# Seated activity robot for babies

**Who it is for**
- Parents and grandparents who choose a baby's toy from pictures in our online shop.
- It travels alone by parcel. Toys that arrive broken, noisy or flat come back, and take the margin with them.

**What it is**
- A toy robot that sits on the floor. Its arms, legs, neck and ears click as a baby turns them.
- Pressing a button on its head plays a sound and turns the eyes to a new expression.
- It has at least three more hand activities, each a different movement.

**Business**
- 100,000 a year.
- Middle price. Cost matters, but a toy that feels flimsy won't be kept.

**Targets**
- Sitting ready to play, it fits a carton of 240 × 190 × 150 mm inside (high, wide, deep).
- 500 g at most, with cells.
- 3 V from two AAA cells. It must not play or drain them in the parcel.
- 3 N at a hand or foot moves the limb one click, and the limb stays where it is put.
- The button needs 10 N at most. Each press gives one new expression, whether slow or slapped.
- It stays seated when the button is pressed from above.

**Safety and abuse**
- EN 71-1 for under 36 months, and EN IEC 62115.
- 90 N across any hand or foot, also at the end of its travel.
- 0.34 N m twisting the head; 50 N of a finger on the button; 110 N on any other control.
- Drops from 850 mm onto a hard floor.
- Nothing that comes off without a tool may fit the 31.7 mm small-parts cylinder. The cells are reached only with a tool, and their fastener can't get lost.

**Environment**
- Indoors. It is chewed, dribbled on and wiped with a damp cloth, but not washed under a tap.

---

## What a baby does to it

The hard loads come from abuse, not play. 90 N at the claw's centre, 59 mm from the shoulder, gives 90 × 0.059 = 5.3 N m. At mid-foot, 62.5 mm from the hip, it gives 5.6 N m. Play needs far less: 3 N there is under 0.2 N m. So each limb needs a light click and a separate, strong stop.

## Sitting under a press

The torso leans back 9°, and the button's crown is 184 mm up it, so a press lands 184 × sin 9° = 29 mm behind the hips. A lower back that followed the torso would reach only about 19 mm, and a hard press would tip the toy. The back therefore flares out toward the floor. The dome's back edge lies at (184 − 15) × sin 9° + 15 = 41 mm, so a flare of 16 mm, which carries the seat to 34 mm, would still let a hard press there tip the toy. The flare is 26 mm and carries the seat to 43 mm. It can't go much further, since the lowest screw's well leaves only 0.9 mm of floor at the seat's end.

Seated height is 32 + 184 × cos 9° = 214 mm.

## Main choices

| Question | Chosen | Alternative | Why it loses |
|---|---|---|---|
| Torso seam | Front and back halves | Left and right halves | The seam runs down the visible chest and clips the dial's windows |
| Leg seam | Inner and outer halves | Front and back halves | The hip peg, which carries 5.6 N m, is cut in two |
| Eye drive | Ratchet worked by the button | Small gearmotor | It adds current, a driver and a sensor, and stops with flat cells |
| Clicks | Separate acetal leaves | Fingers moulded into the ABS shells | At about 1% strain on every click, ABS is the poorer spring |
| Arm joint | Welded | Screwed | Screw wells would open in a piece that goes into the mouth |

The legs are screwed, since they close round loose pieces in the soles.

## Limbs that click and stop

Each limb has a hollow 16 mm peg with four keys. A click wheel with a 22 mm journal is screwed onto it. The torso halves close round the journal, and the wheel behind the wall keeps the limb in.

A leaf with a span of 28 mm, 1.5 thick and 5.6 wide presses a nose into the wheel's troughs. At E = 2.7 GPa its stiffness is 48EI/L³ = 9 N/mm. With bearing play taken up it is bent 0.4 mm in a trough and 0.9 on a crest, so it presses with 4 to 8 N. Its strain is 6 × 1.5 × 0.9 / 28² = 1.0%. A second bearing opposite the leaf keeps the wheel from tilting away.

| Axis | Travel | Click, estimated | Load at the stop |
|---|---|---|---|
| Hip | 90° | 0.13 N m | 5.6 N m |
| Shoulder | 216° | 0.10 N m | 5.3 N m |
| Neck | 60° each way | 0.12 N m | 0.34 N m |
| Ear | endless | 0.04 N m | none |

That is 0.13 / 0.0625 = 2.1 N at a foot and 0.10 / 0.059 = 1.7 N at a claw. A leg of about 67 g weighs on its hip with at most 0.05 N m, so it stays put.

At the hip, the ends of the wheel's open sector meet ribs in the crotch: 5.6 N m / 13.8 mm = 406 N on 3.3 × 6.6 mm, or 19 MPa. At the shoulder the stop is a lug of 15.8 mm radius: 5.3 N m / 12.8 mm = 415 N on 2.8 × 3.6 mm, or about 41 MPa. That is close to the yield of ABS. Before release, the lug and a thicker rib must meet on twice the face, about 20 mm², for 21 MPa. The rocker and the leaf leave no room inward, so each shoulder must move out by 5 mm, 3.6 for the lug and 1.4 for a thicker seat, which makes the toy 167 + 2 × 5 = 177 mm wide. Still to be worked out are how the longer shoulders grow out of the torso, and where leaf and second bearing then lie: on an axis tilted by 15°, a wheel 5 mm longer ends 5 × sin 15° = 1.3 mm lower. The lug pushes its rib up along the seam, so it doesn't prise the shells apart.

## One press, one expression

The eyes share a shaft with four pins on a 4.8 mm radius. On the way down a springy hook slips past a pin. On the way up the return spring lifts hook and pin, so the spring drives the eyes and the hand doesn't. A quarter turn needs 2 × 4.8 × sin 45° = 6.8 mm of the 8 mm stroke. Near the top a rigid stop on the plunger stands before the next lobe of the shaft's star, and a leaf on a four-lobed cam centres each expression. The model's eyeballs and picture plate are still plain: the four expressions and the sole's picture must be drawn, and a print chosen that bears dribble and wiping.

The return spring has 0.7 mm wire, 10 mm outside diameter and 6 active coils, so its rate is 0.49 N/mm. Compressed by 4.5 to 12.5 mm, it gives 2.2 to 6.1 N. The button's flange lands on ribs of the head, so a blow passes neither hook nor switch.

## Four movements on chest and sole

A rocker, a rolling ball and a dial share the chest; a shutter slides in the left sole over a picture. The right sole has a red panel with one raised and one hollow lens.

One carrier behind the chest holds the rocker's pins, the ball's axles and the dial. A ring on it, 0.4 mm behind the dial, takes a finger's push. A hard push on rocker, ball or dial must not hang on the carrier's three screws alone, so three sleeves on it end 0.2 mm before the back shell's screw wells, which take that push. The dial's upper outer edge lies 16.7 mm outside the sleeves' triangle. It is 45.4 mm from the line through the two carrier screws farther off, and the screw beside it 50.4 mm, so before the sleeves land, 110 N there loads that screw with about 110 × 45.4 / 50.4 = 99 N. The rocker lies outside the triangle too. Its outer end is 43.9 mm from the line through the carrier's other two screws, and the screw beside it 35.7 mm, so until the sleeves land, 110 N there loads that screw with about 110 × 43.9 / 35.7 = 135 N.

## Sound and supply

Two AAA cells lie in the back of the torso behind a door with a captive M3 screw. A slide switch cuts the supply for the parcel, and a 0.3 A resettable fuse guards it. The 28 mm speaker and its board sit in the back of the head; a leaf switch under the plunger starts the sound. Only two supply leads cross a joint. They run through the neck wheel's 16 mm bore, and the neck's stops keep them from winding up. No wire enters a limb.

## Materials and moulds at 100,000 a year

| Pieces | Material | Process |
|---|---|---|
| Head, torso, legs with hip inserts, ears, button, rocker, dial, carrier, shutter, picture plate, eye frame, speaker clamp, cell door | ABS, self-coloured | Injection moulding; walls mostly 1.6 to 2 mm |
| Arms, ball, eyeballs | ABS | Injection moulding, then welding; 2.4 mm walls leave room for the joint |
| Wheels, leaves, plunger, eye shaft | Acetal | Injection moulding |
| Sole panel | Tinted PC | Injection moulding |
| Cell contacts and bridge | Steel DC01, 0.5 mm, nickel | Stamping |
| Return and cell springs | Spring steel | Coiling |
| Sound board | FR4 | Machine placed |
| Speaker and its foam pad, switches, fuse, cells, screws, door's insert and washer, ties | – | Bought |

At this volume moulds pay for themselves. They ask for draft on the deep faces along the pull, thin ribs and rounded roots. Only the neck wheel needs slides. Left and right share leg halves, hip wheels and shoulder wheels.

## Assembly and service

1. Weld the arms, the ball, and the eyeballs round their shaft.
2. Close the legs round the sole pieces, and screw a wheel to each limb.
3. Lay the torso front face down. Add the chest pieces and carrier, the limbs and the neck wheel, then the back with its contacts and leaves.
4. Build the face and lay it on the neck. Plug in the leads while the back of the head stands off on their spare length, then close it.
5. Fit the cells and door, and try every activity.

The leaves' forked ends grip their seats, so a shell can be turned over. The owner opens only the cell door.

## Check against the brief

The model doesn't yet have the changes due before release: its shoulders still have the smaller lug, thinner rib and seat and narrower spacing, its button's dome is still 30 mm wide, and eyeballs and picture plate have no print.

| Target | Verdict |
|---|---|
| 100,000 a year | Met: every made piece is moulded, stamped, coiled or machine placed |
| Middle price | Not costed; 35 moulded designs and 36 screws make this the main risk, so moulds and assembly must be priced before release |
| Three more activities | Met: rocker, ball, dial and shutter |
| Carton 240 × 190 × 150 mm | Met: 214 high, at most 167 wide with the arms hanging (177 once the shoulders move out), about 130 deep with the head straight |
| 500 g | Estimated at 450 g; to be weighed |
| 3 V, silent in the parcel | Two AAA cells and a slide switch that cuts them off; its knob stands 0.8 mm proud of the back, so a knock in the parcel is to be tested |
| 3 N at hand or foot, holds | 1.7 and 2.1 N by estimate; to be tested |
| Button 10 N | About 6 N from the spring, plus hook and switch; to be tested |
| One expression a press | To be tested with slaps |
| Stays seated | Met at the crown, with 14 mm to spare, but not shown at the dome's back edge: 1.6 mm is left there, and the neck's play of 0.8 mm over 35 mm can take 85 × 0.8 / 35 = 1.9 mm, so the dome must get narrower; a hard press there is to be tested |
| 90 N on a foot | 19 MPa at the stop; pulled sideways, a foot or a hand hangs on its wheel's one screw, whose load and hold in the peg are still to be worked out; to be tested |
| 90 N on a hand | Missed: 41 MPa at the stop is close to yield, and the shoulder's seat may yield a little at its edge, so lug, rib and seat must grow before release; the torso's seam may open by under 1 mm, but its lip is 1.2 mm deep and stays engaged; to be tested |
| 0.34 N m on the head | Met: about 25 N at the neck's stop, on some 2.3 × 5 mm, is 2 MPa, far below ABS's yield |
| 50 N on the button | It lands on four ribs, 12.5 N each when pressed in the middle; an off-centre push is to be tested |
| 110 N on other controls | Rocker, ball and dial are backed by the back shell, but one carrier screw takes about 99 N at the dial's upper outer edge, and another about 135 N at the rocker's outer end; these, the shutter, the slide switch and the ears are to be tested |
| 850 mm drops; EN 71-1 and EN IEC 62115, with sound level | To be tested |
| Small parts, cells | Met by design: everything is screwed, welded or trapped, and the door's screw is captive; to be confirmed after the drops |
| Chewing, dribble and wiping | To be tested: no joint is sealed, and the speaker's slots are open |

design.py (build123d, millimetres) builds the pieces and their assembly, and ends with product, the parts list, where each made piece names the folder of its shop programs. Its other words: bodies: what moves as one, the first standing still; joins: how the copies of a body hold; joints: a tree, each at 0 in the pose drawn; after: joints that move first; holds_by: the pair that keeps a setting, or hand, or load; lifted: off the floor for this move; flexible: thin and springy; stops: copies that meet at the end of a range; followers: pushed along until they touch; springs: their two ends; cables: drawn only; order: each copy with the way it comes from, and how far; show: about six seconds of the product at work; set: formed after fitting; pushed: stays until it is moved on; bends: pressed aside as the other moves; in_place: wound, tied or threaded where it sits; limbs: a latch, tab or flap that bends as part of its piece; yearly: how many are made in a year; spec: the ratings, loads, sizes and flows of such a product; turn: leaves its place by turning; drives: what moves each axis. Part 1 of 3:

FILE: design.py
"""A seated activity robot for babies. Limbs, neck and ears click; a press of the button on its head plays a sound and turns the eyes."""
import math
from collections import namedtuple
from functools import cache

from build123d import *


FRONT = INNER = RIGHT = -1  # left and right are the robot's own
BACK = OUTER = LEFT = 1
SIDES = (LEFT, RIGHT)

# Mouldings
WALL, THIN_WALL, WELDED_WALL, RIB = 2.0, 1.6, 2.4, 1.3
SHELL_DRAFT, DRAFT, RIB_DRAFT, WHEEL_DRAFT = 1.5, 1.0, 0.6, 3
SHUT_OFF = 4  # the lean of faces on which a mould's halves shut
CORNER, THIN_CORNER, ROOT = 0.9, 0.8, 0.5  # inside radii: between walls, between thin walls, and at the foot of a rib or boss
LIP_H, REBATE_H, LIP_PLAY = 1.2, 1.4, 0.12
LAND = {WALL: 0.96, WELDED_WALL: 1.25}  # what a rebate leaves of each wall
DIRECTOR_W, DIRECTOR_H, DIRECTOR_BREAK = 0.7, 0.6, 0.3  # the energy director on a welded lip
BLEND, SMALL_BLEND, WINDOW_EDGE = 1.5, 0.8, 0.6  # where one outer shape grows out of another; round an opening
PLAY, GAP, FIT = 0.3, 0.4, 0.2  # on a journal's diameter; between faces that turn on each other; across a key or spigot

# Thread-forming screws 2.6 x 8 in bosses, their heads at the bottom of wells
SCREW_D, SCREW_L, PILOT_D, CLEAR_D, BOSS_D = 2.6, 8, 2.15, 2.9, 5.3
WELL_D, WELL_WALL, WELL_FLOOR = 5.6, 1.15, 1.8

# Click joints: a wheel on a hollow, keyed peg of the limb. A leaf with a nose presses it onto its journal and onto a second bearing opposite
LIMB_PULL = 90  # N across a claw or a foot, the tension test of EN 71-1, which pegs and stops bear
PEG_D, PEG_L, PEG_ROOT, KEY_REACH, KEY_W, JOURNAL_D = 16, 5, 0.6, 19.2, 3.6, 22
EAR_PEG, EAR_PEG_CORNER, EAR_JOURNAL_D = 8.5, 1, 15
FLANGE_AT, WEB = WALL + 2 * GAP, 1.8  # this and the wheels' lengths are measured from the limb's face
WHEEL_R, WHEEL_TEETH, WHEEL_L, FLANGE_R, LEAF_AT, RIM_L, BEARING_W = 11.5, 30, 17, 12.6, 11.1, 2.8, 4.4
LUG_R, LUG_END, LUG_STOP_T = 15.8, 6.4, 2.9
LUG_STOP_Y, LUG_STOP_UP = 11.4, 7  # a shoulder's stops begin so far before and behind its axis, and so far above it
EAR_WHEEL_L, EAR_LEAF_AT = 11.6, 6.2
HIP_WHEEL_R, HIP_CLICKS, HIP_WHEEL_L, HIP_SECTOR_R, HIP_LEAF_AT = 16, 5, 9.4, 12, 6.3
HIP_STOP_W, HIP_STOP_T, HIP_STOP_WEB_X = 8, 2.2, 4.3  # the hips' and the neck's stops are boxes of ribs
NECK_STOP_W, NECK_STOP_T = 6.5, 1.7
TOOTH_H, TROUGH_H, TROUGH_W = 0.5, 0.3, 1.3
NOSE_R, PRELOAD = 0.8, 0.4  # the preload is what is left once the bearings' play is taken up
Leaf = namedtuple("Leaf", "span thick wide nose")
CLICK_LEAF, LIGHT_LEAF, EYE_LEAF = Leaf(28, 1.5, 5.6, 1.2), Leaf(22, 0.9, 4.6, 2.1), Leaf(32, 1.2, 3.8, 0)
PRONG_W, PRONG_L, PRONG_GRIP, TOE_L, TOE_H, LEAD_IN = 1, 4.6, 0.1, 1, 0.4, 0.3  # a leaf's forked ends clip into its seat

# Legs, about the hip axis; x = 0 is the seam between a leg's halves
LEG_X, DRUM_R = 29, 32
DRUM_DEPTH, DRUM_EDGE = {INNER: 18.6, OUTER: 21}, {INNER: 3, OUTER: 7.5}
SHIN_W, SHIN_H, SHIN_EDGE = 36, 32, 7
SOLE_Y, FOOT_W, FOOT_H, FOOT_L, FOOT_CORNER, FOOT_EDGE = -75, 54, 69, 25, 20, 3.5
SOLE_W, SOLE_H, SOLE_CORNER = 40, 55, 13.5
INSERT_D, INSERT_T = 27, 1.4
INSERT_BOSS_L, INSERT_PIN_D, INSERT_PIN_AT = 6.8, 2, 9
GATE_POCKET_D, GATE_POCKET_DEPTH = 3, 0.7  # behind the insert's rim, for its gate's vestige
LEG_SCREWS = [(19, 0), (-42, 7.5), (-42, -7.5)]  # y, z
PLATE_Y, PLATE_W, PLATE_H, PLATE_T, PLATE_CORNER, RAIL_H = -66.5, 49.8, 64, 2, 17.9, 0.4
LENS_D, LENS_H, LENS_Z, FENCE_H = 21, 3.5, 13.2, 6
SHUTTER_Y, SHUTTER_H, SHUTTER_CORNER, SHUTTER_TRAVEL = -73.8, 29.6, 13.3, 25
RUNNER_Y, RUNNER_W, RUNNER_H, RUNNER_CORNER = -72.4, 42.6, 24, 1.2
GUIDE_T, GUIDE_L, END_WALL_W, SHUTTER_BITE = 1.1, 43, 28, 0.75  # how far the leaf's nose stands in the runner's way
DISH_W, DISH_H, DISH_DEPTH, DISH_SLOPE = 24, 12.5, 3.5, 25

# Torso, from the hip axis
TORSO_HALF, TORSO_HALF_Z, TORSO_SLOPE, TORSO_TOP, TORSO_CORNER, TORSO_EDGE = 52, 18, 12, 79, 14, 6.5
TORSO_DEPTH, HEM_Z, CROTCH_CORNER = {FRONT: 28, BACK: 26}, {FRONT: 17.6, BACK: 21}, {FRONT: 20, BACK: 3}
CROTCH_W, CROTCH_TOP, DRUM_GAP = 20, 16, 0.6
SEAT_FLARE = 26  # the back slopes out toward the floor, so that the seat reaches behind the button and a press doesn't tip the toy
SHOULDER_X, SHOULDER_Z, SHOULDER_TILT, SHOULDER_PAD_R = 44.5, 60.5, 15, 18.5
NECK_R, NECK_TOP = 20, 84.1
TORSO_SCREWS, TORSO_JOINT_Y = [(-7, 71.3), (39.5, 37.2), (-39.5, 37.2), (0, 20.6), (0, -20.6)], -8  # x, z
GUSSET_X, GUSSET_TOP, BELT_Y, BELT_Z = 8.75, {FRONT: 27, BACK: 32}, -19.5, 27  # ribs that lead the hips' load into the trunk
TIE_Y, TIE_W, TIE_T, LEAD_D = -5.5, 2.5, 1, 0.9
CHEST_Y = -TORSO_DEPTH[FRONT]

# Chest activities
ROCKER_X, ROCKER_Y, ROCKER_Z, ROCKER_W, ROCKER_H = -23, -24.2, 66, 26.4, 12.2
ROCKER_FACE, ROCKER_V, ROCKER_SWING, ROCKER_SKIRT, ROCKER_TAIL, ROCKER_PIN = 5, 12, 10, 1.5, 5.2, 2.6
BALL_X, BALL_Y, BALL_Z, BALL_R, BALL_WINDOW_R, AXLE_D = -23, -20.8, 43.2, 13.5, 12.2, 3.2
DIAL_X, DIAL_Z, DIAL_R, DIAL_POST_D, DIAL_RING_H = 13.8, 52, 21.6, 5, 0.3
FAN_R, FAN_HUB_R, DIAL_SWING, FIN_T, FIN_H, FIN_ROOT = 20.6, 5, 84, 2.4, 5, 0.4
DIAL_CLICKS, DIAL_CLICK_R, DIAL_RIDGE_R, DIAL_RIDGE_H, DIAL_RIDGE_L, DIAL_BACKING_R = 7, 10, 0.8, 0.25, 3.6, 19.1
CRADLE_T, CRADLE_CHEEK = 1.4, 1.5
CARRIER_Y, CARRIER_T, CARRIER_SCREWS = -16.4, 2.8, [(-33.2, 56.8), (31, 70.3), (-5, 34.5)]
CARRIER_OUTLINE = [(-42.5, 37), (-35, 65), (-35, 74.5), (35, 74.5), (35, 65), (42.5, 37), (25, 30), (-9, 30), (-12, 41), (-30, 41), (-37, 34)]
SLEEVE_D, SLEEVED_SCREWS = 6, [(x, z) for x, z in TORSO_SCREWS if x]  # the carrier's sleeves round the torso's bosses beside rocker, ball and dial

# Cell bay for two IEC R03 (AAA) cells, its door and the on/off switch
CELL_D, CELL_L, CELL_Y, CELL_Z = 10.3, 44.3, 18.6, (38.3, 49.9)
BAY_W, BAY_H, BAY_Z, BAY_FLOOR = 50.7, 22.8, sum(CELL_Z) / 2, 13.3
CONTACT_T, CONTACT_W, BRIDGE_W, CONTACT_H, TAB_W, TAB_L = 0.5, 10.4, 22, 9.6, 2.6, 5
PIP_D, PIP_H = 2, 0.7  # an embossed pip centres a spring, or reaches a cell's plus; the bay's ribs keep a reversed cell off it
FUSE_D, FUSE_T, FUSE_PITCH, FUSE_WIRE, FUSE_LEAD = 7.4, 3.1, 5.1, 0.5, 8.5  # radial PTC fuse MF-R030
CELL_SPRING_D, CELL_SPRING_WIRE, CELL_SPRING_FREE = 4.5, 0.45, 8  # its end coil bears within the minus flat of IEC 60086-2, 4.3 across at least
CELL_SPRING_L = BAY_W - 2 * CONTACT_T - PIP_H - CELL_L
DOOR_T, DOOR_W, DOOR_FOOT, DOOR_TOP, DOOR_LUG_Z, DOOR_LUG_D = 1.8, 54, 27.8, 57, 62, 9
HOOK_X, HOOK_W, HOOK_L, HOOK_T = 16, 8, 1.8, 1.4
DOOR_SCREW_Y, DOOR_CUP_FLOOR, KEEPER_D, KEEPER_T = 23.5, 1.4, 8, 0.5
BUSH_D, BUSH_L, BUSH_HOLE_L = 4, 4, 5.5  # knurled heat-set insert M3
SWITCH_X, SWITCH_Y, SWITCH_Z, SWITCH_PITCH, SWITCH_TRAVEL, KNOB = 15.5, 19.3, 67, 15, 3, 3  # slide switch SS12F15

# Neck wheel: hollow for the leads, keyed in the torso by a hexagon
NECK_JOURNAL_D, NECK_KEY_AF, NECK_BORE_D, NECK_FLANGE_D = 20, 20.4, 16, 30
NECK_WHEEL_R, NECK_TEETH, NECK_WHEEL_H, NECK_SECTOR_R, NECK_SWING, NECK_STOP_H, NECK_LEAF_AT = 15, 18, 8, 12, 60, 8.6, 8.2

# Head, about its centre
HEAD_Z, HEAD_W, HEAD_H, HEAD_CORNER, HEAD_EDGE, HEAD_CROWN = 122, 95, 71, 20, 6, 400
HEAD_DEPTH = {FRONT: 33, BACK: 32}
COLLAR_R, COLLAR_TOP_R, COLLAR_TOP, COLLAR_ARC, COLLAR_LIP = 24, 16.3, 43, 30, 3.5
CHIN_PAD_R, CHIN_PAD_Z, EAR_PAD_R = 21.5, NECK_TOP + GAP - HEAD_Z, 21.8
EYE_X, EYE_Y, EYE_Z, EYE_R, EYE_FLAT, EYE_WINDOW_R = 20, -24.2, 8, 15, 12.9, 12.4
RIM_R, RIM_Y, RIM_EDGE = 17.8, -35.3, 2.4
HEAD_SCREWS, HEAD_JOINT_Y = [(x, z) for x in (32, -32) for z in (24, -24)], -10
EAR_X, EAR_R, EAR_H, EAR_EDGE, EAR_CROWN = 48.7, 22.6, 14.3, 8, 100
NUB_R, NUB_H, DIMPLES, DIMPLE_AT, DIMPLE_R, DIMPLE_DEPTH = 4, 3, 3, 13.2, 6.5, 2
BUTTON_R, BUTTON_TOP, BUTTON_FLANGE_R, STROKE = 14.9, 62, 16.7, 8

# Eye mechanism
EYE_SEAM = 45  # the eyeballs' seams lie between the expressions, at the windows' rim
SHAFT_AF, SHAFT_CORNER, SHAFT_END_D, SHAFT_CORE_D = 3.6, 1, 3, 4.3
PIN_R, PIN_D, PIN_L, STAR_X, STAR_T = 4.8, 2, 4.6, -0.4, 2.4
STAR_LOBE = [(4, -4.8), (5.3, -3.3), (5.9, -2), (3.2, -2)]  # y, z from the shaft; the last two lie on the face that meets the plunger's stop
CAM_AF, CAM_LOBE, EYE_LEAF_X, EYE_LEAF_PRELOAD = 6, 1.4, 4.7, 0.7
STEM_W, STEM_T, STEM_FOOT, STEM_TOP, SOCKET_DEPTH = 6, 3, -4, 58, 6
PAWL_T, PAWL_REACH, PAWL_CLEAR, PAWL_HOOK, PAWL_RAMP, BRACKET_Z, BRACKET_H = 1, 2.5, 0.3, 20, 5.8, 31.5, 3
PAWL_ROOT, PAWL_SWING = 30, 6  # where it bends, and how far, to pass the next pin on its way down
HANGER_W, HANGER_FOOT, STRUT_H, CATCH_DROP, CATCH_H, CATCH_TIP = 3.8, -5.5, 3.6, 4.1, 2.7, 1  # the stop that rises into the star
SPRING_D, SPRING_WIRE, SPRING_FREE, SHELF_Z, GUIDE_FOOT = 10, 0.7, 21.5, 14.5, -3
GUIDE_Y, STRAP_H = (STEM_W + PLAY) / 2, 12.6
CHEEK_H, EYE_END_PLAY = 3.5, 0.3  # the frame's cheeks beside the stop's hanger; its ribs' gap to each eye. Both keep the hook beside the star
FRAME_Y, FRAME_T, FRAME_SCREWS, BUTTON_STOP_X = -8.6, 1.8, [(12, -19), (-12, -19)], 9
PROP_X, PROP_W = 29, 5
SHIELD_X, SHIELD_Y, TIE_POST = 8.4, 8, (20, 9.5, 4)  # the leads' spare length lies outside two shields
FRAME_OUTLINE = [(34.8, SHELF_Z), (34.8, 0), (30, -15), (15, -23)]  # one side
TRIGGER_X, TRIGGER_Z, TRIGGER_BLOCK, TRIGGER_SCREW_X, BLADE_T, BLADE_W, BLADE_Z = 13, -11, (7, 9, 5.5), 26, 0.15, 3, -10.5

# Sound unit in the back of the head
SPEAKER_D, SPEAKER_H, MAGNET_D, SPEAKER_Y, SPEAKER_Z, SPEAKER_OHMS = 28, 5, 13, 28.5, 8, 16
SLOT_W, SLOT_PITCH, SLOT_BAR, SLOT_LENGTHS = 1.6, 4, 2.4, (6.5, 9, 10, 9, 6.5)  # two columns of sound slots
CLAMP_PITCH, CLAMP_W, PAD_T, PAD_SQUEEZE, BOARD_Y = 40, 9, 3, 1, 22.5
BOARD_W, BOARD_H, BOARD_T, BOARD_CORNER, BOARD_Z, BOARD_PITCH = 40, 20, 1.6, 1.5, -18.5, 33
BOARD_PADS = {"speaker +": (-10, 6.5), "speaker -": (-10, 4.5), "plus": (-10, -4.7), "minus": (-10, -6.7), "trigger": (11.2, -5.2), "trigger return": (11.2, -6.7)}
LOOP_X, LOOP_Y, LOOP_Z = (13.5, 23), 13.5, 17  # service loops in the leads
PLUG_H = 8  # each pair of pads carries a keyed socket: JST PH for cells and speaker, the smaller JST ZH for the trigger

# Arms: x runs out along the shoulder's axis from the arm's face, and the claw lies toward -y
ARM_SEAM, BULB_R, BULB_BASE_R, BULB_ARC, BULB_ARC_X = 8.5, 20.1, 19.5, 13.2, 7
BULB_DIMPLE_R, BULB_DIMPLE_X = 18, 17.6
ARM_L, ARM_SAG = 59, 11
ARM_ROWS = [(0.2, 12, 7.4, 8.4), (0.34, 12, 7.2, 8.9), (0.48, 11.8, 6.6, 9.3), (0.62, 11.3, 5.6, 9.4), (0.76, 10.6, 4.5, 9.3)]  # way along, half height, inner and outer depth
CLAW_R, CLAW_HOLE_R, CLAW_JAW, CLAW_TURN, CLAW_EDGE = 20, 8.2, 74, 30, 1.3
CLAW_DEPTH = {INNER: 5.3, OUTER: 10.7}
ARM_RANGE = (-23, 193)  # down from straight ahead
ARM_MID = sum(ARM_RANGE) / 2

HIP_RANGE, LEAN, HEAD_TURN, BALL_TURN = 90, 9, -40, 58
ARM_ANGLE = {LEFT: 25, RIGHT: 37}


def sin(angle):
    return math.sin(math.radians(angle))


def cos(angle):
    return math.cos(math.radians(angle))


def tan(angle):
    return math.tan(math.radians(angle))


def polar(radius, angle):
    return radius * cos(angle), radius * sin(angle)


LEG_PITCH = math.degrees(math.asin((FOOT_H / 2 - DRUM_R) / -(SOLE_Y + FOOT_L - FOOT_EDGE)))  # heel and hip drum both lie on the floor
HIP_ANGLE = LEAN - LEG_PITCH  # the first click after sitting upright, with the seat flat on the floor
RIM_BEARING_R = WHEEL_R - TOOTH_H - 0.1  # the plain rim of a shoulder's or an ear's wheel
BUTTON_SEAT = COLLAR_TOP - COLLAR_LIP - BUTTON_FLANGE_R * tan(DRAFT)  # top of the button's flange
EYE_CRADLE_X = EYE_X + EYE_FLAT + 0.5 + CRADLE_T / 2
BALL_CRADLE_X = BALL_R + 0.5 + CRADLE_T / 2
DIAL_Y = CHEST_Y + WALL + DIAL_RING_H
DOOR_Y = TORSO_DEPTH[BACK]
TORSO_WELL_L = DOOR_Y + SEAT_FLARE - TORSO_JOINT_Y
BUSH_Y = DOOR_SCREW_Y - DOOR_CUP_FLOOR - KEEPER_T
PAWL_Y = EYE_Y + PIN_R + PIN_D / 2 + PAWL_CLEAR
PAWL_Z = EYE_Z + PIN_R * sin(45) - PIN_D / 2 / cos(PAWL_HOOK) + (PIN_R * cos(45) - PAWL_REACH) * tan(PAWL_HOOK)  # the hook's tip
TIE_R = WELL_D / 2 + WELL_WALL + (TIE_Y + TIE_W - TORSO_JOINT_Y) * tan(RIB_DRAFT)
CLAMP_Y = SPEAKER_Y - SPEAKER_H - PAD_T + PAD_SQUEEZE
FUSE_STAGGER = FUSE_T / 2 - CONTACT_T - FUSE_WIRE / 2
FIXED_BLADE_Z = BLADE_Z - BLADE_T - 0.8
X, Y, Z = Vector(1, 0, 0), Vector(0, 1, 0), Vector(0, 0, 1)


# ---------------------------------------------------------------- features that mouldings share

def facing(side, x=0, y=0, z=0):
    """A plane square to Y that looks to the front or the back."""
    return Plane((x, y, z), x_dir=X, z_dir=Y * side)


def sideways(side, x=0, y=0, z=0):
    """A plane square to X that looks inward or outward."""
    return Plane((x, y, z), x_dir=Y, z_dir=X * side)


def flipped(plane):
    return Plane(plane.origin, x_dir=plane.x_dir, z_dir=-plane.z_dir)


def rod(plane, d, length):
    return Solid.make_cylinder(d / 2, length, plane)


def bore(at, way, d, length):
    """A cylinder with its middle at a point."""
    return rod(Plane(Vector(at) - way * (length / 2), z_dir=way), d, length)


def post(plane, d, length, angle=RIB_DRAFT):
    """A round post, d across on the plane, that widens along the plane's normal."""
    return Solid.make_cone(d / 2, d / 2 + length * tan(angle), length, plane)


def drafted(outline, plane, length, angle):
    """An outline laid on the plane and extruded, narrowing along the plane's normal."""
    with BuildPart() as solid:
        extrude(outline, amount=length, dir=Z)
        if angle:
            draft(solid.faces().sort_by(Axis.Z)[1:-1], Plane.XY, angle)
    return solid.solid().moved(plane.location)


def block(plane, w, h, length, angle=DRAFT, corner=0):
    """A drafted block, w by h on the plane."""
    with BuildSketch() as outline:
        RectangleRounded(w, h, corner) if corner else Rectangle(w, h)
    return drafted(outline.sketch, plane, length, angle)


def round_end(solid, way, radius):
    """A solid with the rim of the end that lies that way rounded. Taken out of a piece, it leaves a rounded inside corner."""
    with BuildPart() as rounded:
        add(solid)
        fillet(rounded.faces().filter_by(Plane((0, 0, 0), z_dir=way)).sort_by(Axis((0, 0, 0), way))[-1].edges(), radius)
    return rounded.solid()


def rib(plane, w, h, length, angle=RIB_DRAFT):
    """A rib, w by h at its tip on the plane, that widens along the plane's normal."""
    grow = 2 * length * tan(angle)
    return block(flipped(plane.offset(length)), w + grow, h + grow, length, angle)


def box(x, y, z):
    """A box between two values on each axis."""
    return Solid.make_box(*(max(v) - min(v) for v in (x, y, z)), Plane((min(x), min(y), min(z))))


def pad(at, way, radius, length, side, inset):
    """Half of a round pad on a shell's seam, or of the room inside it. Its face looks along way, and is drafted for the half on that side."""
    face = Plane(Vector(at) - way * inset, x_dir=way * tan(DRAFT) - Y * side, z_dir=way + Y * (side * tan(DRAFT)))
    with BuildPart() as solid:
        if inset == WALL:
            add(round_end(rod(face.offset(-length), 2 * (radius - inset), length), face.z_dir, ROOT))
        else:
            add(rod(Plane(face.origin - way * length, x_dir=Y * -side, z_dir=way), 2 * (radius - inset), length + 1))
            split(bisect_by=face, keep=Keep.BOTTOM)
        split(bisect_by=facing(side), keep=Keep.TOP)
    return solid.part


def grown(body, shapes, blend, inset=0):
    """A body with shapes added to it, blended in on the outside."""
    with BuildPart() as whole:
        add(body)
        add(shapes)
        if not inset:
            fillet(whole.edges(Select.NEW), blend)
    return whole.part


def rooted(shell, ribs, room):
    """A shell with ribs and bosses in it, trimmed to the room and rounded at their feet."""
    with BuildPart() as trimmed:
        add(ribs)
        add(room, mode=Mode.INTERSECT)
    return grown(shell, trimmed.part, ROOT)


def director(path, way):
    """A length of energy director along a plane edge, pointing that way. It is drawn as moulded; welding melts it into the gap over the lip."""
    path = path.trim(DIRECTOR_BREAK / path.length, 1 - DIRECTOR_BREAK / path.length)
    with BuildPart() as ridge:
        with BuildSketch(Plane(path @ 0, x_dir=way, z_dir=path % 0)):
            Polygon((DIRECTOR_H, 0), (0, DIRECTOR_W / 2), (-0.1, DIRECTOR_W / 2), (-0.1, -DIRECTOR_W / 2), (0, -DIRECTOR_W / 2), align=None)
        sweep(path=path)
    return ridge.part


def half_shell(body, side, seam, lip, wall=WALL):
    """One half of a hollow body, with a lip or the rebate for it; a welded lip carries an energy director. The seam is a plane that looks into this half."""
    def outline(inset):
        return [f for f in body(side, inset).faces().filter_by(seam) if abs(seam.to_local_coords(f.center()).Z) < 1e-4]

    with BuildPart() as shell:
        add(body(side, 0))
        add(body(side, wall), mode=Mode.SUBTRACT)
        if lip:
            extrude((Sketch(outline(LAND[wall] + LIP_PLAY)) - outline(wall)).faces(), amount=LIP_H, dir=-seam.z_dir)
            if wall == WELDED_WALL:
                middle = Sketch(outline((LAND[wall] + LIP_PLAY + wall) / 2)).moved(Pos(seam.z_dir * -LIP_H))
                add([director(edge, -seam.z_dir) for edge in middle.edges() if edge.length > 6 * DIRECTOR_BREAK])
        else:
            extrude(outline(LAND[wall]), amount=REBATE_H, dir=seam.z_dir, mode=Mode.SUBTRACT)
    return shell.part


def pilot(mouth, depth, d=PILOT_D):
    """The drafted hole in which a screw forms its thread; the plane looks into it."""
    return post(mouth, d, depth, -RIB_DRAFT)


def well_bores(joint, length):
    """The well and the hole for a screw. The joint is a plane on the well's end that looks toward the screw's head."""
    return [post(joint.offset(WELL_FLOOR), WELL_D, length), rod(joint.offset(-1), CLEAR_D, WELL_FLOOR + 2)]


def well(joint, length):
    return post(joint, WELL_D + 2 * WELL_WALL, length)


def cradle(centre, d, length):
    """A rib with an open notch for a journal. The plane lies on the journal's axis, x along it, and looks toward the rib's root."""
    slot = d + PLAY
    with BuildPart() as solid:
        add(rib(centre.offset(-slot / 2), CRADLE_T - 0.2, slot + 2 * CRADLE_CHEEK, length))
        with BuildSketch(Plane(centre.offset(-slot / 2).origin, x_dir=centre.z_dir, z_dir=centre.x_dir)):
            SlotCenterToCenter(slot, slot)
        extrude(amount=CRADLE_T, both=True, mode=Mode.SUBTRACT)
    return solid.part


def leaf_seat(place, leaf, length, cheek=None, width=None):
    """Two ribs with notches that squeeze a leaf's prongs. The place is the middle of the leaf's back, x along it, looking toward its nose."""
    cheek, half = cheek or leaf.thick + 3 * LEAD_IN, leaf.wide / 2 - PRONG_GRIP
    flank = [(half, 0), (half, min(leaf.thick, cheek - LEAD_IN)), (half + LEAD_IN, cheek), (half + LEAD_IN, cheek + 1)]
    with BuildPart() as seat:
        add([rib(flipped(Plane(place.offset(cheek).origin + place.x_dir * (end * leaf.span / 2), place.x_dir, place.z_dir)), RIB, width or 2 * (half + RIB), length) for end in SIDES])
        with BuildSketch(Plane(place.origin, x_dir=place.y_dir, z_dir=place.x_dir)):
            Polygon(*flank, *((-x, y) for x, y in flank[::-1]), align=None)
        extrude(amount=leaf.span, both=True, mode=Mode.SUBTRACT)
    return seat.part


def leaf_at(centre, way, along, radius, leaf):
    """The place of a leaf that lies on that side of a wheel, its nose pressed into a trough by the preload and the bearings' play."""
    return Plane(Vector(centre) + way * (radius - TOOTH_H - PRELOAD - PLAY / 2 + leaf.nose + leaf.thick), x_dir=along, z_dir=-way)


def keyed(plane, grow):
    """The round and the four keys of a limb's peg, or of its socket; the plane is the limb's face."""
    sizes = KEY_REACH + grow, KEY_W + grow
    return [post(plane, PEG_D + grow, PEG_L, -RIB_DRAFT), *(block(plane, *size, PEG_L, RIB_DRAFT, PEG_ROOT) for size in (sizes, sizes[::-1]))]


def with_peg(limb, face, wall):
    """Gives a limb the peg that keys its wheel: a cup with a rounded root, and a screw boss inside."""
    end = flipped(face.offset(PEG_L))
    with BuildPart() as root:
        add([rod(flipped(face), KEY_REACH, wall / 2), post(face, PEG_D, PEG_L, -RIB_DRAFT)])
        fillet(root.edges().filter_by(GeomType.CIRCLE).filter_by(lambda e: abs(e.radius - PEG_D / 2) < 1e-3), PEG_ROOT)
    with BuildPart() as pegged:
        add([limb, root.part, *keyed(face, 0)[1:]])
        add(post(end.offset(WALL), PEG_D - 2 * WALL - 0.1, PEG_L + wall), mode=Mode.SUBTRACT)
        add(post(flipped(end.offset(PEG_L + wall)), BOSS_D, PEG_L + wall - WALL / 2))
        add(pilot(end, PEG_L + wall), mode=Mode.SUBTRACT)
    return pegged.part


def dish(plane, radius, depth):
    """A ball that reaches depth behind the plane."""
    return Solid.make_sphere(radius, Plane(plane.offset(radius - depth).origin, x_dir=plane.z_dir, z_dir=plane.x_dir))


# ---------------------------------------------------------------- click wheels and leaves

def toothed(radius, troughs):
    """A disc with round troughs at these rising angles, and rounded teeth between them that click both ways. A short tooth is lower."""
    flank = radius - TOOTH_H + TROUGH_H
    half = math.degrees(TROUGH_W / 2 / flank)
    with BuildSketch() as disc:
        with BuildLine():
            for a, b in zip(troughs, [*troughs[1:], troughs[0] + 360]):
                crest = min(radius, flank + math.radians(b - a - 2 * half) * flank / 5)
                ThreePointArc(polar(flank, a - half), polar(radius - TOOTH_H, a), polar(flank, a + half))
                ThreePointArc(polar(flank, a + half), polar(crest, (a + b) / 2), polar(flank, b - half))
        make_face()
    return disc.sketch


def all_round(teeth, phase=0):
    return [phase + k * 360 / teeth for k in range(teeth)]


def fan(inner, outer, swing, width):
    """The room that a radial bar of that width sweeps, swing degrees about +x."""
    apex = -width / 2 / sin(swing / 2)
    with BuildSketch() as room:
        Polygon((apex, 0), Vector(apex, 0) + polar(3 * outer, -swing / 2), (3 * outer, 0), Vector(apex, 0) + polar(3 * outer, swing / 2), align=None)
        Circle(outer, mode=Mode.INTERSECT)
        Circle(inner, mode=Mode.SUBTRACT)
    return room.sketch


def wheel_hub(journal):
    """A click wheel's journal, along z from the limb's face."""
    with BuildPart() as hub:
        add(rod(Plane.XY.offset(GAP / 2), journal, FLANGE_AT - GAP / 2))
        add(post(Plane.XY.offset(FLANGE_AT), journal, PEG_L + WELL_FLOOR - FLANGE_AT, -DRAFT))
        chamfer(hub.edges().sort_by(Axis.Z)[0], LEAD_IN)
    return hub.part


def wheel_socket(turn):
    mouth = post(Plane.XY, PEG_D + FIT + 2 * PEG_ROOT, 2 * PEG_ROOT, -45)
    return [*keyed(Plane.XY.rotated((0, 0, turn)), FIT), mouth, rod(Plane.XY, CLEAR_D, 2 * PEG_L)]


def wheel_cup(floor, length):
    return round_end(post(Plane.XY.offset(floor), 2 * (RIM_BEARING_R - WEB), length, RIB_DRAFT), -Z, CORNER)


def wheel_drum(teeth_from, length, floor):
    """A ring of teeth on a floor, and beyond them the plain rim that runs on the second bearing."""
    with BuildPart() as drum:
        with BuildSketch(Plane.XY.offset(teeth_from)):
            add(toothed(WHEEL_R, all_round(WHEEL_TEETH)))
        extrude(amount=length - RIM_L - teeth_from)
        add(post(Plane.XY.offset(length - RIM_L), 2 * RIM_BEARING_R + RIM_L * tan(WHEEL_DRAFT), RIM_L, -WHEEL_DRAFT))
        add(wheel_cup(floor, length), mode=Mode.SUBTRACT)
    return drum.part


def make_click_wheel():
    """For a shoulder. Its lug lies along -y, on the claw's side."""
    flange, floor, teeth_from = Plane.XY.offset(FLANGE_AT), PEG_L + WELL_FLOOR, LEAF_AT - CLICK_LEAF.wide / 2 - LEAD_IN
    past = ARM_RANGE[1] - ARM_MID - 90
    with BuildSketch() as outline:
        Polygon((0, -LUG_STOP_UP / sin(past)), (LUG_STOP_UP / cos(past), 0), (-LUG_STOP_UP / cos(past), 0), align=None)
        Circle(LUG_R, mode=Mode.INTERSECT)
    lug = drafted(outline.sketch, flange, LUG_END - FLANGE_AT, RIB_DRAFT)
    with BuildPart() as wheel:
        add([lug, post(flange, 2 * FLANGE_R, WEB, -WHEEL_DRAFT), post(flipped(Plane.XY.offset(teeth_from)), 2 * WHEEL_R + 0.1, teeth_from - FLANGE_AT, WHEEL_DRAFT)])
        add(wheel_cup(floor, WHEEL_L), mode=Mode.SUBTRACT)
        add([wheel_drum(teeth_from, WHEEL_L, floor), wheel_hub(JOURNAL_D)])
        add(wheel_socket(0), mode=Mode.SUBTRACT)
    return wheel.part


def make_ear_wheel():
    """Turns all round, so it has no lug."""
    with BuildPart() as wheel:
        add([wheel_drum(FLANGE_AT, EAR_WHEEL_L, FLANGE_AT + WEB), wheel_hub(EAR_JOURNAL_D)])
        add([block(Plane.XY, EAR_PEG + FIT, EAR_PEG + FIT, PEG_L, RIB_DRAFT, EAR_PEG_CORNER), rod(Plane.XY, CLEAR_D, 2 * PEG_L)], mode=Mode.SUBTRACT)
    return wheel.part


def make_hip_wheel():
    """The ends of its open sector meet a stop in the crotch, upright and standing. It has a trough at each end, and even clicks from the seated pose on."""
    clicks = [0, *(HIP_ANGLE + k * (HIP_RANGE - 2 * HIP_ANGLE) / HIP_CLICKS for k in range(HIP_CLICKS + 1)), HIP_RANGE]
    with BuildPart() as wheel:
        with BuildSketch(Plane.XY.offset(FLANGE_AT)):
            add(toothed(HIP_WHEEL_R, [180 - HIP_RANGE / 2 + click for click in clicks]))
            add(fan(HIP_SECTOR_R, 2 * HIP_WHEEL_R, HIP_RANGE, HIP_STOP_W), mode=Mode.SUBTRACT)
        extrude(amount=HIP_WHEEL_L - FLANGE_AT)
        with BuildSketch(Plane.XY.offset(FLANGE_AT + WEB)):
            Circle(HIP_WHEEL_R - TOOTH_H - WEB)
            add(fan(HIP_SECTOR_R - WEB, 2 * HIP_WHEEL_R, HIP_RANGE, HIP_STOP_W + 2 * WELDED_WALL), mode=Mode.SUBTRACT)
        extrude(amount=HIP_WHEEL_L, mode=Mode.SUBTRACT)
        add(wheel_hub(JOURNAL_D))
        add(wheel_socket(45), mode=Mode.SUBTRACT)
    return wheel.part


def neck_groove(side):
    """Half of the room between the neck wheel's flanges, which widens outward; z = 0 is the top of the torso's neck."""
    low, high = -WALL - NECK_FLANGE_D / 2 * tan(DRAFT), GAP + WALL + GAP
    return rib(facing(side, z=(low + high) / 2), 4 * NECK_WHEEL_R, high - low, 2 * NECK_WHEEL_R)


def make_neck_wheel():
    """Stands still in the torso."""
    low, high = neck_groove(BACK).faces().sort_by(Axis.Y)[0].vertices().sort_by(Axis.Z)[::3]
    with BuildPart() as wheel:
        add(rod(Plane.XY.offset(low.Z - WALL), NECK_FLANGE_D, WALL))
        with BuildSketch(Plane.XY.offset(high.Z)):
            add(toothed(NECK_WHEEL_R, all_round(NECK_TEETH, -90)))
            add(fan(NECK_SECTOR_R, 2 * NECK_WHEEL_R, 2 * NECK_SWING, NECK_STOP_W), rotation=90, mode=Mode.SUBTRACT)
        extrude(amount=NECK_WHEEL_H)
        add([neck_groove(side) for side in SIDES], mode=Mode.SUBTRACT)
        with BuildSketch(Plane.XY.offset(low.Z - 1)):
            RegularPolygon(NECK_KEY_AF / 2, 6, major_radius=False)
        extrude(amount=1 - low.Z)
        add(rod(Plane.XY, NECK_JOURNAL_D, high.Z + 1))
        with BuildSketch(Plane.XY.offset(high.Z + WEB)):
            Circle(NECK_WHEEL_R - TOOTH_H - WEB)
            add(fan(NECK_SECTOR_R - WEB, 2 * NECK_WHEEL_R, 2 * NECK_SWING, NECK_STOP_W + 2 * WEB), rotation=90, mode=Mode.SUBTRACT)
        extrude(amount=NECK_WHEEL_H, mode=Mode.SUBTRACT)
        add(post(Plane.XY.offset(low.Z - WALL), NECK_BORE_D, 2 * NECK_WHEEL_H, DRAFT), mode=Mode.SUBTRACT)
    return wheel.part


def leaf_spring(leaf):
    """A strip along x on z = 0. Each end is a fork that springs into a rib's notch and grips there, with toes behind the rib."""
    length = leaf.span + RIB + PLAY + 2 * TOE_L
    with BuildPart() as spring:
        with BuildSketch():
            Rectangle(length, leaf.wide)
            with GridLocations(length - TOE_L, 0, 2, 1):
                Rectangle(TOE_L, leaf.wide + 2 * TOE_H)
            with GridLocations(leaf.span, 0, 2, 1):
                RectangleRounded(2 * PRONG_L, leaf.wide - 2 * PRONG_W, NOSE_R, mode=Mode.SUBTRACT)
        extrude(amount=leaf.thick)
        if leaf.nose:
            with BuildSketch(Plane.XZ):
                with Locations((0, leaf.thick + leaf.nose - NOSE_R)):
                    Circle(NOSE_R)
                    Rectangle(2 * NOSE_R, leaf.nose, align=(Align.CENTER, Align.MAX))
            extrude(amount=leaf.wide / 2, both=True)
    return spring.part


def make_click_leaf():
    """Hips, shoulders and neck: about 0.13, 0.1 and 0.12 N m to click."""
    return leaf_spring(CLICK_LEAF)


def make_light_leaf():
    """Ears, rocker, dial and shutter."""
    return leaf_spring(LIGHT_LEAF)


def make_eye_leaf():
    """Lies on two lobes of the cam: it centres each expression, and holds the shaft while the pawl goes down."""
    return leaf_spring(EYE_LEAF)


# ---------------------------------------------------------------- legs

def rounded_slab(side, y, length, height, depth, corner, angle=DRAFT):
    """Half of a slab that is drafted along x, with round corners above and below."""
    with BuildPart() as slab:
        add(block(sideways(side, y=y), length, height, depth, angle))
        fillet(slab.faces().sort_by(Axis((0, 0, 0), X * side))[-1].edges().filter_by(Axis.Y), corner)
    return slab.part


@cache
def leg_body(side, inset):
    depth = DRUM_DEPTH[side] - inset
    with BuildPart() as foot:
        add(rounded_slab(side, SOLE_Y + FOOT_L / 2, FOOT_L - 2 * inset, FOOT_H - 2 * inset, FOOT_W / 2 - inset, FOOT_CORNER - inset))
        ends = foot.faces().sort_by(Axis.Y)
        fillet([e for f in (ends[0], ends[-1]) for e in f.edges() if abs(e.center().X) > 1], FOOT_EDGE - inset)
    with BuildPart() as drum:
        add(Solid.make_cone(DRUM_R - inset, DRUM_R - inset - depth * tan(SHELL_DRAFT), depth, sideways(side)))
        fillet(drum.faces().sort_by(Axis((0, 0, 0), X * side))[-1].edges(), DRUM_EDGE[side] - inset)
        if side == OUTER:
            add(rod(sideways(side, DRUM_DEPTH[side] - INSERT_T - inset), INSERT_D + 0.2 + 2 * inset, 5), mode=Mode.SUBTRACT)
    length = -(SOLE_Y + FOOT_L) - FOOT_EDGE - 20
    shin = rounded_slab(side, SOLE_Y + FOOT_L - FOOT_EDGE + length / 2, length + 8, SHIN_H - 2 * inset, SHIN_W / 2 - inset, SHIN_EDGE - inset)
    return grown(shin, [foot.part, drum.part], BLEND, inset)


def sole_window(side, wider=0, higher=0, angle=DRAFT):
    with BuildPart() as window:
        add(rounded_slab(side, SOLE_Y, 4 * WALL, SOLE_H + 2 * higher, SOLE_W / 2 + wider, SOLE_CORNER, angle))
        extrude(window.faces().sort_by(Axis((0, 0, 0), X * side))[0], amount=LIP_H + 1)
    return window.part


def shutter_leaf():
    """The leaf lies shut in between the foot's outer wall and the picture plate's guide; only its nose reaches the runner."""
    return Plane((RUNNER_W / 2 - SHUTTER_BITE + LIGHT_LEAF.nose + LIGHT_LEAF.thick, RUNNER_Y + TOE_H + LIGHT_LEAF.wide / 2, 0), x_dir=Z, z_dir=-X)


def insert_joint():
    """The end of the well into which a hip insert is screwed from inside the leg; it looks outward."""
    return sideways(OUTER, DRUM_DEPTH[OUTER] - INSERT_T - INSERT_BOSS_L - WELL_FLOOR)


def leg_half(side):
    leaf = shutter_leaf()
    with BuildPart() as leg:
        add(half_shell(leg_body, side, sideways(side), lip=side == OUTER))
        add(sole_window(side), mode=Mode.SUBTRACT)
        fillet(leg.edges(Select.NEW).group_by(Axis.Y)[0], WINDOW_EDGE)
        with BuildPart():
            # ledge behind the sole's plate, the seat of the shutter's leaf, and the screws' bosses
            add(rib(sideways(side, side * (REBATE_H + 0.2), PLATE_Y + PLATE_T + GAP + RIB / 2), RIB, FOOT_H, FOOT_W / 2))
            add(rounded_slab(side, PLATE_Y, 20, SOLE_H + 4, SOLE_W / 2 + 2.5, SOLE_CORNER + 2), mode=Mode.SUBTRACT)
            if side == OUTER:
                add([leaf_seat(leaf, LIGHT_LEAF, 4, LIGHT_LEAF.thick, 2 * (PLATE_Y - 0.1 - leaf.origin.Y)), well(insert_joint(), FOOT_W / 2)])
            for y, z in LEG_SCREWS:
                add((post(sideways(side, 0, y, z), BOSS_D, FOOT_W / 2) if side == OUTER else well(sideways(side, 0, y, z), FOOT_W / 2)))
            add(leg_body(side, WALL / 2), mode=Mode.INTERSECT)
    return leg.part


def leg_wells():
    return [cut for y, z in LEG_SCREWS for cut in well_bores(sideways(INNER, 0, y, z), FOOT_W / 2)]


def make_leg_outer():
    """Symmetric above and below the hip, so that both legs share it."""
    with BuildPart() as leg:
        add(leg_half(OUTER))
        add([pilot(sideways(OUTER, 0, y, z), (DRUM_DEPTH[OUTER] if y > 0 else SHIN_W / 2) - WALL) for y, z in LEG_SCREWS], mode=Mode.SUBTRACT)
        add([*well_bores(insert_joint(), FOOT_W / 2), rod(sideways(OUTER, y=-INSERT_PIN_AT), INSERT_PIN_D + FIT, FOOT_W)], mode=Mode.SUBTRACT)
        add(rod(sideways(OUTER, DRUM_DEPTH[OUTER] - INSERT_T, (INSERT_D - GATE_POCKET_D) / 2 + GATE_POCKET_DEPTH), GATE_POCKET_D, WALL), mode=Mode.SUBTRACT)
    return leg.part


def make_leg_inner():
    with BuildPart() as leg:
        add(with_peg(leg_half(INNER), sideways(INNER, -DRUM_DEPTH[INNER]), WALL))
        add(leg_wells(), mode=Mode.SUBTRACT)
    return leg.part


def make_hip_insert():
    tip = Plane.XY.offset(-INSERT_BOSS_L)
    with BuildPart() as insert:
        Cylinder(INSERT_D / 2, INSERT_T + 0.4, align=(Align.CENTER, Align.CENTER, Align.MIN))
        fillet(insert.edges().sort_by(Axis.Z)[-1], 0.6)
        # a boss for the screw that holds it from inside the leg, and a pin against turning
        add([post(tip, BOSS_D, INSERT_BOSS_L), post(Plane((-INSERT_PIN_AT, 0, -WALL)), INSERT_PIN_D - 0.1, WALL, DRAFT)])
        add(pilot(tip, INSERT_BOSS_L + 0.2), mode=Mode.SUBTRACT)
    return insert.part


def make_picture_plate():
    """A tray with its floor on z = 0. Its side walls guide the shutter's runner all the way, and two rails keep it off the picture."""
    with BuildPart() as ends:
        add(block(Plane.XY, SOLE_W + 2 * (PLAY + RIB), SOLE_H + 2 * (PLAY + RIB), FENCE_H, RIB_DRAFT, SOLE_CORNER + PLAY + RIB))
        add(block(Plane.XY, SOLE_W + 2 * PLAY, SOLE_H + 2 * PLAY, FENCE_H, -RIB_DRAFT, SOLE_CORNER + PLAY), mode=Mode.SUBTRACT)
        add(block(Plane.XY, END_WALL_W, PLATE_H, FENCE_H), mode=Mode.INTERSECT)
    with BuildPart() as plate:
        add([block(Plane((s * (RUNNER_W + PLAY + GUIDE_T) / 2, 0, 0)), GUIDE_T, GUIDE_L, FENCE_H, RIB_DRAFT) for s in SIDES])
        add(rib(Plane((RUNNER_W / 2, 0, 0)), 4 * GUIDE_T, 2 * NOSE_R + GAP, FENCE_H), mode=Mode.SUBTRACT)  # for the leaf's nose
        add(ends.part)
        with BuildSketch():
            RectangleRounded(PLATE_W, PLATE_H, PLATE_CORNER)
        extrude(amount=-PLATE_T)
        with BuildSketch():
            with GridLocations(RUNNER_W - 0.8, 0, 2, 1):
                Rectangle(1.8, SHUTTER_TRAVEL + RUNNER_H)
        extrude(amount=RAIL_H)
    return plate.part


def lens(way, inset):
    """The ball whose cap makes the panel's convex (1) or concave (-1) lens."""
    radius = (LENS_D ** 2 / 4 + LENS_H ** 2) / (2 * LENS_H)
    return dish(Plane((0, way * LENS_Z, 0), x_dir=X, z_dir=Z * -way), radius - way * inset, LENS_H - way * inset)


def make_sole_panel():
    """A shallow tray with its floor on z = 0."""
    with BuildPart() as panel:
        with BuildSketch():
            RectangleRounded(PLATE_W, PLATE_H, PLATE_CORNER)
        extrude(amount=-PLATE_T)
        add(block(Plane.XY, RUNNER_W + 0.2, SOLE_H + 2.8, FENCE_H, DRAFT, SOLE_CORNER + 1.4))
        add(block(flipped(Plane.XY.offset(FENCE_H)), SOLE_W, SOLE_H, FENCE_H, 8, SOLE_CORNER), mode=Mode.SUBTRACT)
        fillet(panel.faces().filter_by(Plane.XY).filter_by_position(Axis.Z, -0.01, 0.01).sort_by(SortBy.AREA)[-1].edges(), BLEND)
        with BuildPart():
            add(lens(1, 0))
            split(bisect_by=Plane.XY, keep=Keep.TOP)
        with BuildPart():
            add(lens(-1, PLATE_T))
            split(bisect_by=Plane.XY.offset(-PLATE_T), keep=Keep.BOTTOM)
        with BuildPart(mode=Mode.SUBTRACT):
            add(lens(1, PLATE_T))
            split(bisect_by=Plane.XY.offset(-PLATE_T), keep=Keep.TOP)
        with BuildPart(mode=Mode.SUBTRACT):
            add(lens(-1, 0))
            split(bisect_by=Plane.XY, keep=Keep.BOTTOM)
    return panel.part


def make_shutter():
    """Its back is z = 0. The runners lie behind the sole's rim; the leaf's nose drops past their ends."""
    back = PLATE_Y - RAIL_H - 0.2
    height, runner = back - SHUTTER_Y, back - RUNNER_Y
    top = flipped(Plane.XY.offset(height))
    with BuildPart() as shutter:
        add(block(Plane.XY, SOLE_W - 0.3, SHUTTER_H + 0.2, height, DRAFT, SHUTTER_CORNER))
        add(block(Plane.XY, RUNNER_W, RUNNER_H, runner, RIB_DRAFT, RUNNER_CORNER))
        add(block(top, DISH_W, DISH_H, DISH_DEPTH, DISH_SLOPE, DISH_H / 2 - 0.3), mode=Mode.SUBTRACT)
        fillet([e for z in (height, height - DISH_DEPTH) for e in shutter.edges().filter_by_position(Axis.Z, z - 0.01, z + 0.01)], 0.9)
        with BuildPart(mode=Mode.SUBTRACT) as hollow:
            add(block(Plane.XY, SOLE_W - 0.3 - 2 * THIN_WALL, SHUTTER_H - 2 * THIN_WALL, height - THIN_WALL, DRAFT, SHUTTER_CORNER - THIN_WALL))
            add(round_end(block(Plane.XY, RUNNER_W - 2 * THIN_WALL, RUNNER_H - 2 * THIN_WALL, runner - THIN_WALL, DRAFT, RUNNER_CORNER), Z, THIN_CORNER))
            add(block(top, DISH_W + 2 * WEB, DISH_H + 2 * WEB, DISH_DEPTH + THIN_WALL, DISH_SLOPE, DISH_H / 2 + WEB - 0.3), mode=Mode.SUBTRACT)
            fillet(hollow.edges().group_by(Axis.Z)[-1], THIN_CORNER)
    return shutter.part


# ---------------------------------------------------------------- arms

def arm_section(along, high, deep, side, inset):
    """The arm's oval section on its bent centre line."""
    radius = (ARM_L ** 2 / 4 + ARM_SAG ** 2) / (2 * ARM_SAG)
    angle = math.degrees(math.asin(ARM_L / 2 / radius)) * (2 * along - 1)
    centre = (ARM_SEAM - side * 0.1 * deep, -ARM_L / 2 - radius * sin(angle), radius * (1 - cos(angle)) - ARM_SAG)
    with BuildSketch(Plane(centre, x_dir=X * -side, z_dir=(0, -cos(angle), sin(angle)))) as section:
        Ellipse(1.1 * deep - inset, high - inset)
    return section.sketch


@cache
def arm_body(side, inset):
    """Half of the left arm: shoulder bulb, bent arm and claw."""
    seam = sideways(side, ARM_SEAM)
    with BuildSketch() as ring:
        Circle(CLAW_R - inset)
        Circle(CLAW_HOLE_R + inset, mode=Mode.SUBTRACT)
        add(fan(1, 2 * CLAW_R, CLAW_JAW, 2 * inset), mode=Mode.SUBTRACT)
        fillet(ring.vertices(), 2 - inset / 3)
    with BuildPart() as claw:
        add(drafted(ring.sketch, Plane((ARM_SEAM, -ARM_L, 0), x_dir=(0, -cos(CLAW_TURN), sin(CLAW_TURN)), z_dir=X * side), CLAW_DEPTH[side] - inset, DRAFT))
        fillet(claw.faces().sort_by(Axis(seam.origin, seam.z_dir))[-1].edges(), CORNER if inset else CLAW_EDGE)
    with BuildPart() as bulb:
        if side == OUTER:
            with BuildSketch() as dome:
                with Locations((BULB_ARC_X, BULB_R - math.sqrt(BULB_ARC ** 2 - (ARM_SEAM - BULB_ARC_X) ** 2))):
                    Circle(BULB_ARC - inset)
                    Rectangle(2 * (BULB_ARC - inset), BULB_R, align=(Align.CENTER, Align.MAX))
                with Locations((ARM_SEAM, 0)):
                    Rectangle(2 * BULB_R, 2 * BULB_R, align=Align.MIN, mode=Mode.INTERSECT)
                with Locations((BULB_DIMPLE_X + BULB_DIMPLE_R, 0)):
                    Circle(BULB_DIMPLE_R + inset, mode=Mode.SUBTRACT)
                fillet(dome.vertices().sort_by(Axis.X)[-1], 3 - inset)
            revolve(axis=Axis.X)
        else:
            add(Solid.make_cone(BULB_R - inset, BULB_BASE_R - inset, ARM_SEAM - inset, seam))
            fillet(bulb.faces().sort_by(Axis.X)[0].edges(), 1.5 - inset / 2)
    with BuildPart() as arm:
        loft([arm_section(along, high, inner if side == INNER else outer, side, inset) for along, high, inner, outer in ARM_ROWS])
        split(bisect_by=seam, keep=Keep.TOP)
        add(claw.part)
    return grown(arm.part, bulb.part, BLEND, inset)


def make_left_arm_outer():
    with BuildPart() as arm:
        add(half_shell(arm_body, OUTER, sideways(OUTER, ARM_SEAM), lip=False, wall=WELDED_WALL))
    return arm.part


def make_left_arm_inner():
    face = Plane((0, 0, 0), x_dir=(0, cos(ARM_MID), -sin(ARM_MID)), z_dir=-X)
    with BuildPart() as arm:
        add(with_peg(half_shell(arm_body, INNER, sideways(INNER, ARM_SEAM), lip=True, wall=WELDED_WALL), face, WELDED_WALL))
    return arm.part


def make_right_arm_outer():
    with BuildPart() as arm:
        mirror(make_left_arm_outer(), about=Plane.YZ)
    return arm.part


def make_right_arm_inner():
    with BuildPart() as arm:
        mirror(make_left_arm_inner(), about=Plane.YZ)
    return arm.part


# ---------------------------------------------------------------- torso

def shoulder(side):
    """An arm's face, looking into the torso, with x toward the back."""
    return Plane((side * SHOULDER_X, 0, SHOULDER_Z), x_dir=Y, z_dir=(-side * cos(SHOULDER_TILT), 0, -sin(SHOULDER_TILT)))


def shoulder_leaf(side):
    face = shoulder(side)
    return leaf_at(face.offset(LEAF_AT).origin, Y, face.y_dir, WHEEL_R, CLICK_LEAF)


def hip_leaf(side):
    return leaf_at((side * (LEG_X - DRUM_DEPTH[INNER] - HIP_LEAF_AT), 0, 0), Y, Z, HIP_WHEEL_R, CLICK_LEAF)

@cache
def trunk_body(side, inset):
    """Half of the torso above the hips, with the neck and the shoulders' pads."""
    def edge(z):
        return TORSO_HALF - (z - TORSO_HALF_Z) * tan(TORSO_SLOPE) - inset / cos(TORSO_SLOPE)

    low, top = inset - TORSO_CORNER, TORSO_TOP - inset
    with BuildSketch() as outline:
        Polygon((-edge(low), low), (edge(low), low), (edge(top), top), (-edge(top), top), align=None)
        fillet(outline.vertices(), TORSO_CORNER - inset)
    with BuildPart() as trunk:
        add(drafted(outline.sketch, Plane((0, 0, 0), x_dir=X * -side, z_dir=Y * side), TORSO_DEPTH[side] - inset, SHELL_DRAFT))
        fillet(trunk.faces().sort_by(Axis((0, 0, 0), Y * side))[-1].edges(), TORSO_EDGE - inset)
    necked = grown(trunk.part, pad((0, 0, NECK_TOP), Z, NECK_R, 12, side, inset), BLEND, inset)
    return grown(necked, [pad(face.offset(GAP).origin, -face.z_dir, SHOULDER_PAD_R, 14, side, inset) for face in map(shoulder, SIDES)], SMALL_BLEND, inset)


@cache
def crotch_body(side, inset):
    """Half of the narrow part between the hips. Its back half lies flat on the floor."""
    depth, rise = TORSO_DEPTH[side] - inset, tan(LEAN if side == BACK else SHELL_DRAFT)
    low = -DRUM_R / cos(LEAN) + inset
    with BuildPart() as crotch:
        with BuildSketch(Plane.YZ) as outline:
            foot = [(depth + SEAT_FLARE, low + (depth + SEAT_FLARE) * rise), (depth, CROTCH_TOP)] if side == BACK else [(-depth, low + depth * rise)]
            Polygon((0, low), *foot, (side * depth, DRUM_R), (0, DRUM_R), align=None)
            fillet(outline.vertices().sort_by(Axis.Y)[1], CROTCH_CORNER[side] - inset)
        extrude(amount=CROTCH_W, both=True)
        add(block(facing(side), CROTCH_W - 2 * inset, 4 * DRUM_R, DRUM_R + SEAT_FLARE, RIB_DRAFT), mode=Mode.INTERSECT)
        if inset == WALL:
            flanks = crotch.faces().sort_by(Axis.X)
            fillet([e for f in (flanks[0], flanks[-1]) for e in f.edges() if side * e.center().Y > 1 and e.center().Z < DRUM_R - 1], CORNER)
    return crotch.part


def hem(side):
    """The plane that ends the torso's wall above the legs, and the crotch's walls below it; it looks up."""
    return Plane((0, 0, CROTCH_TOP), x_dir=X, z_dir=(0, -side * (HEM_Z[side] - CROTCH_TOP), TORSO_DEPTH[side]))


def hip_room():
    return [rod(sideways(side, side * (CROTCH_W / 2 - 0.5)), 2 * (DRUM_R + DRUM_GAP), 2 * TORSO_HALF) for side in SIDES]


def torso_bores():
    """Seats that the two halves close round: shoulders, hips and the neck wheel's hexagon."""
    with BuildPart() as hexagon:
        with BuildSketch(Plane.XY.offset(NECK_TOP - 2 * WALL)):
            seat = RegularPolygon((NECK_KEY_AF + FIT) / 2, 6, major_radius=False)
            Rectangle(2 * seat.radius, REBATE_H, align=(Align.CENTER, Align.MIN))
        extrude(amount=3 * WALL)
    return [*(rod(shoulder(side).offset(-2), JOURNAL_D + PLAY, 6) for side in SIDES), bore((0, 0, 0), X, JOURNAL_D + PLAY, CROTCH_W + 4), hexagon.part]


def torso_shell(side):
    with BuildPart() as shell:
        with BuildPart():
            add(half_shell(trunk_body, side, facing(side), lip=side == FRONT))
            split(bisect_by=hem(side), keep=Keep.TOP)
            add(hip_room(), mode=Mode.SUBTRACT)
        with BuildPart():
            add(half_shell(crotch_body, side, facing(side), lip=side == FRONT))
            split(bisect_by=hem(side), keep=Keep.BOTTOM)
        add(torso_bores(), mode=Mode.SUBTRACT)
    return shell.part


def gussets(side):
    """Carry the crotch's side walls on above the hem."""
    low, high = CROTCH_TOP - WALL, GUSSET_TOP[side]
    return [rib(facing(side, s * GUSSET_X, side * WALL, (low + high) / 2), RIB, high - low, TORSO_DEPTH[side]) for s in SIDES]


def chest_windows():
    with BuildPart() as windows:
        with BuildSketch(facing(FRONT, y=CHEST_Y - 1)) as outline:
            with Locations((DIAL_X, DIAL_Z)), PolarLocations(0, 2, 90):
                add(fan(FAN_HUB_R, FAN_R, DIAL_SWING, FIN_T))
            fillet(outline.vertices(), GAP)
            with Locations((ROCKER_X, ROCKER_Z)):
                SlotOverall(ROCKER_W, ROCKER_H)
            with Locations((BALL_X, BALL_Z)):
                Circle(BALL_WINDOW_R)
        extrude(amount=-WALL - 2)
    return windows.part


def ball_room():
    return Solid.make_sphere(BALL_R + GAP, Plane((BALL_X, BALL_Y, BALL_Z), x_dir=Y, z_dir=X))


def chest_journals():
    """For the rocker's two pins and the ball's two axles: a plane on the journal that looks to the front, and its diameter."""
    return [*((Plane((ROCKER_X, ROCKER_Y, ROCKER_Z + s * (ROCKER_H + CRADLE_T + GAP) / 2), x_dir=Z, z_dir=-Y), ROCKER_PIN) for s in SIDES),
            *((facing(FRONT, BALL_X + s * BALL_CRADLE_X, BALL_Y, BALL_Z), AXLE_D) for s in SIDES)]


def shoulder_stops(side):
    """A thick rib along the side wall at each shoulder: the front's ends an arm's swing forward, the back's its swing backward.
    The lug pushes it up along the seam, so that the shells aren't prised apart."""
    stops = []
    for arm in SIDES:
        face, thick = shoulder(arm), side * arm * LUG_STOP_T
        with BuildSketch() as section:  # its inner face stands upright, clear of the rocker and its leaf
            Polygon((0, 0), (LUG_END, 0), (LUG_END - LUG_STOP_T * tan(SHOULDER_TILT), thick), (0, thick), align=None)
        tip = Plane(face.from_local_coords((side * LUG_STOP_Y, -arm * (LUG_STOP_UP + 0.02), 0)), x_dir=face.z_dir, z_dir=Y * side)
        stops.append(drafted(section.sketch, tip, TORSO_DEPTH[side] - LUG_STOP_Y, -RIB_DRAFT))
    return stops


def well_ties():
    """Tie the side walls under the shoulders to the screws' wells beside them."""
    return [rib(facing(BACK, x + math.copysign(WELL_D, x), REBATE_H + FIT, z), 2 * WELL_D, RIB, TORSO_DEPTH[BACK]) for x, z in TORSO_SCREWS if abs(x) > CROTCH_W]


def hip_stop():
    """Two ribs across the crotch with a web before each hip wheel, in the wheels' open sectors. Each web's end is that wheel's second bearing."""
    tip, high = -HIP_SECTOR_R - PLAY / 2, HIP_STOP_W - 0.1 - HIP_STOP_T
    return [*(rib(facing(FRONT, 0, tip, s * high / 2), CROTCH_W - WALL, HIP_STOP_T, 16) for s in SIDES), *(rib(facing(FRONT, s * HIP_STOP_WEB_X, tip), WEB, high, 16) for s in SIDES)]
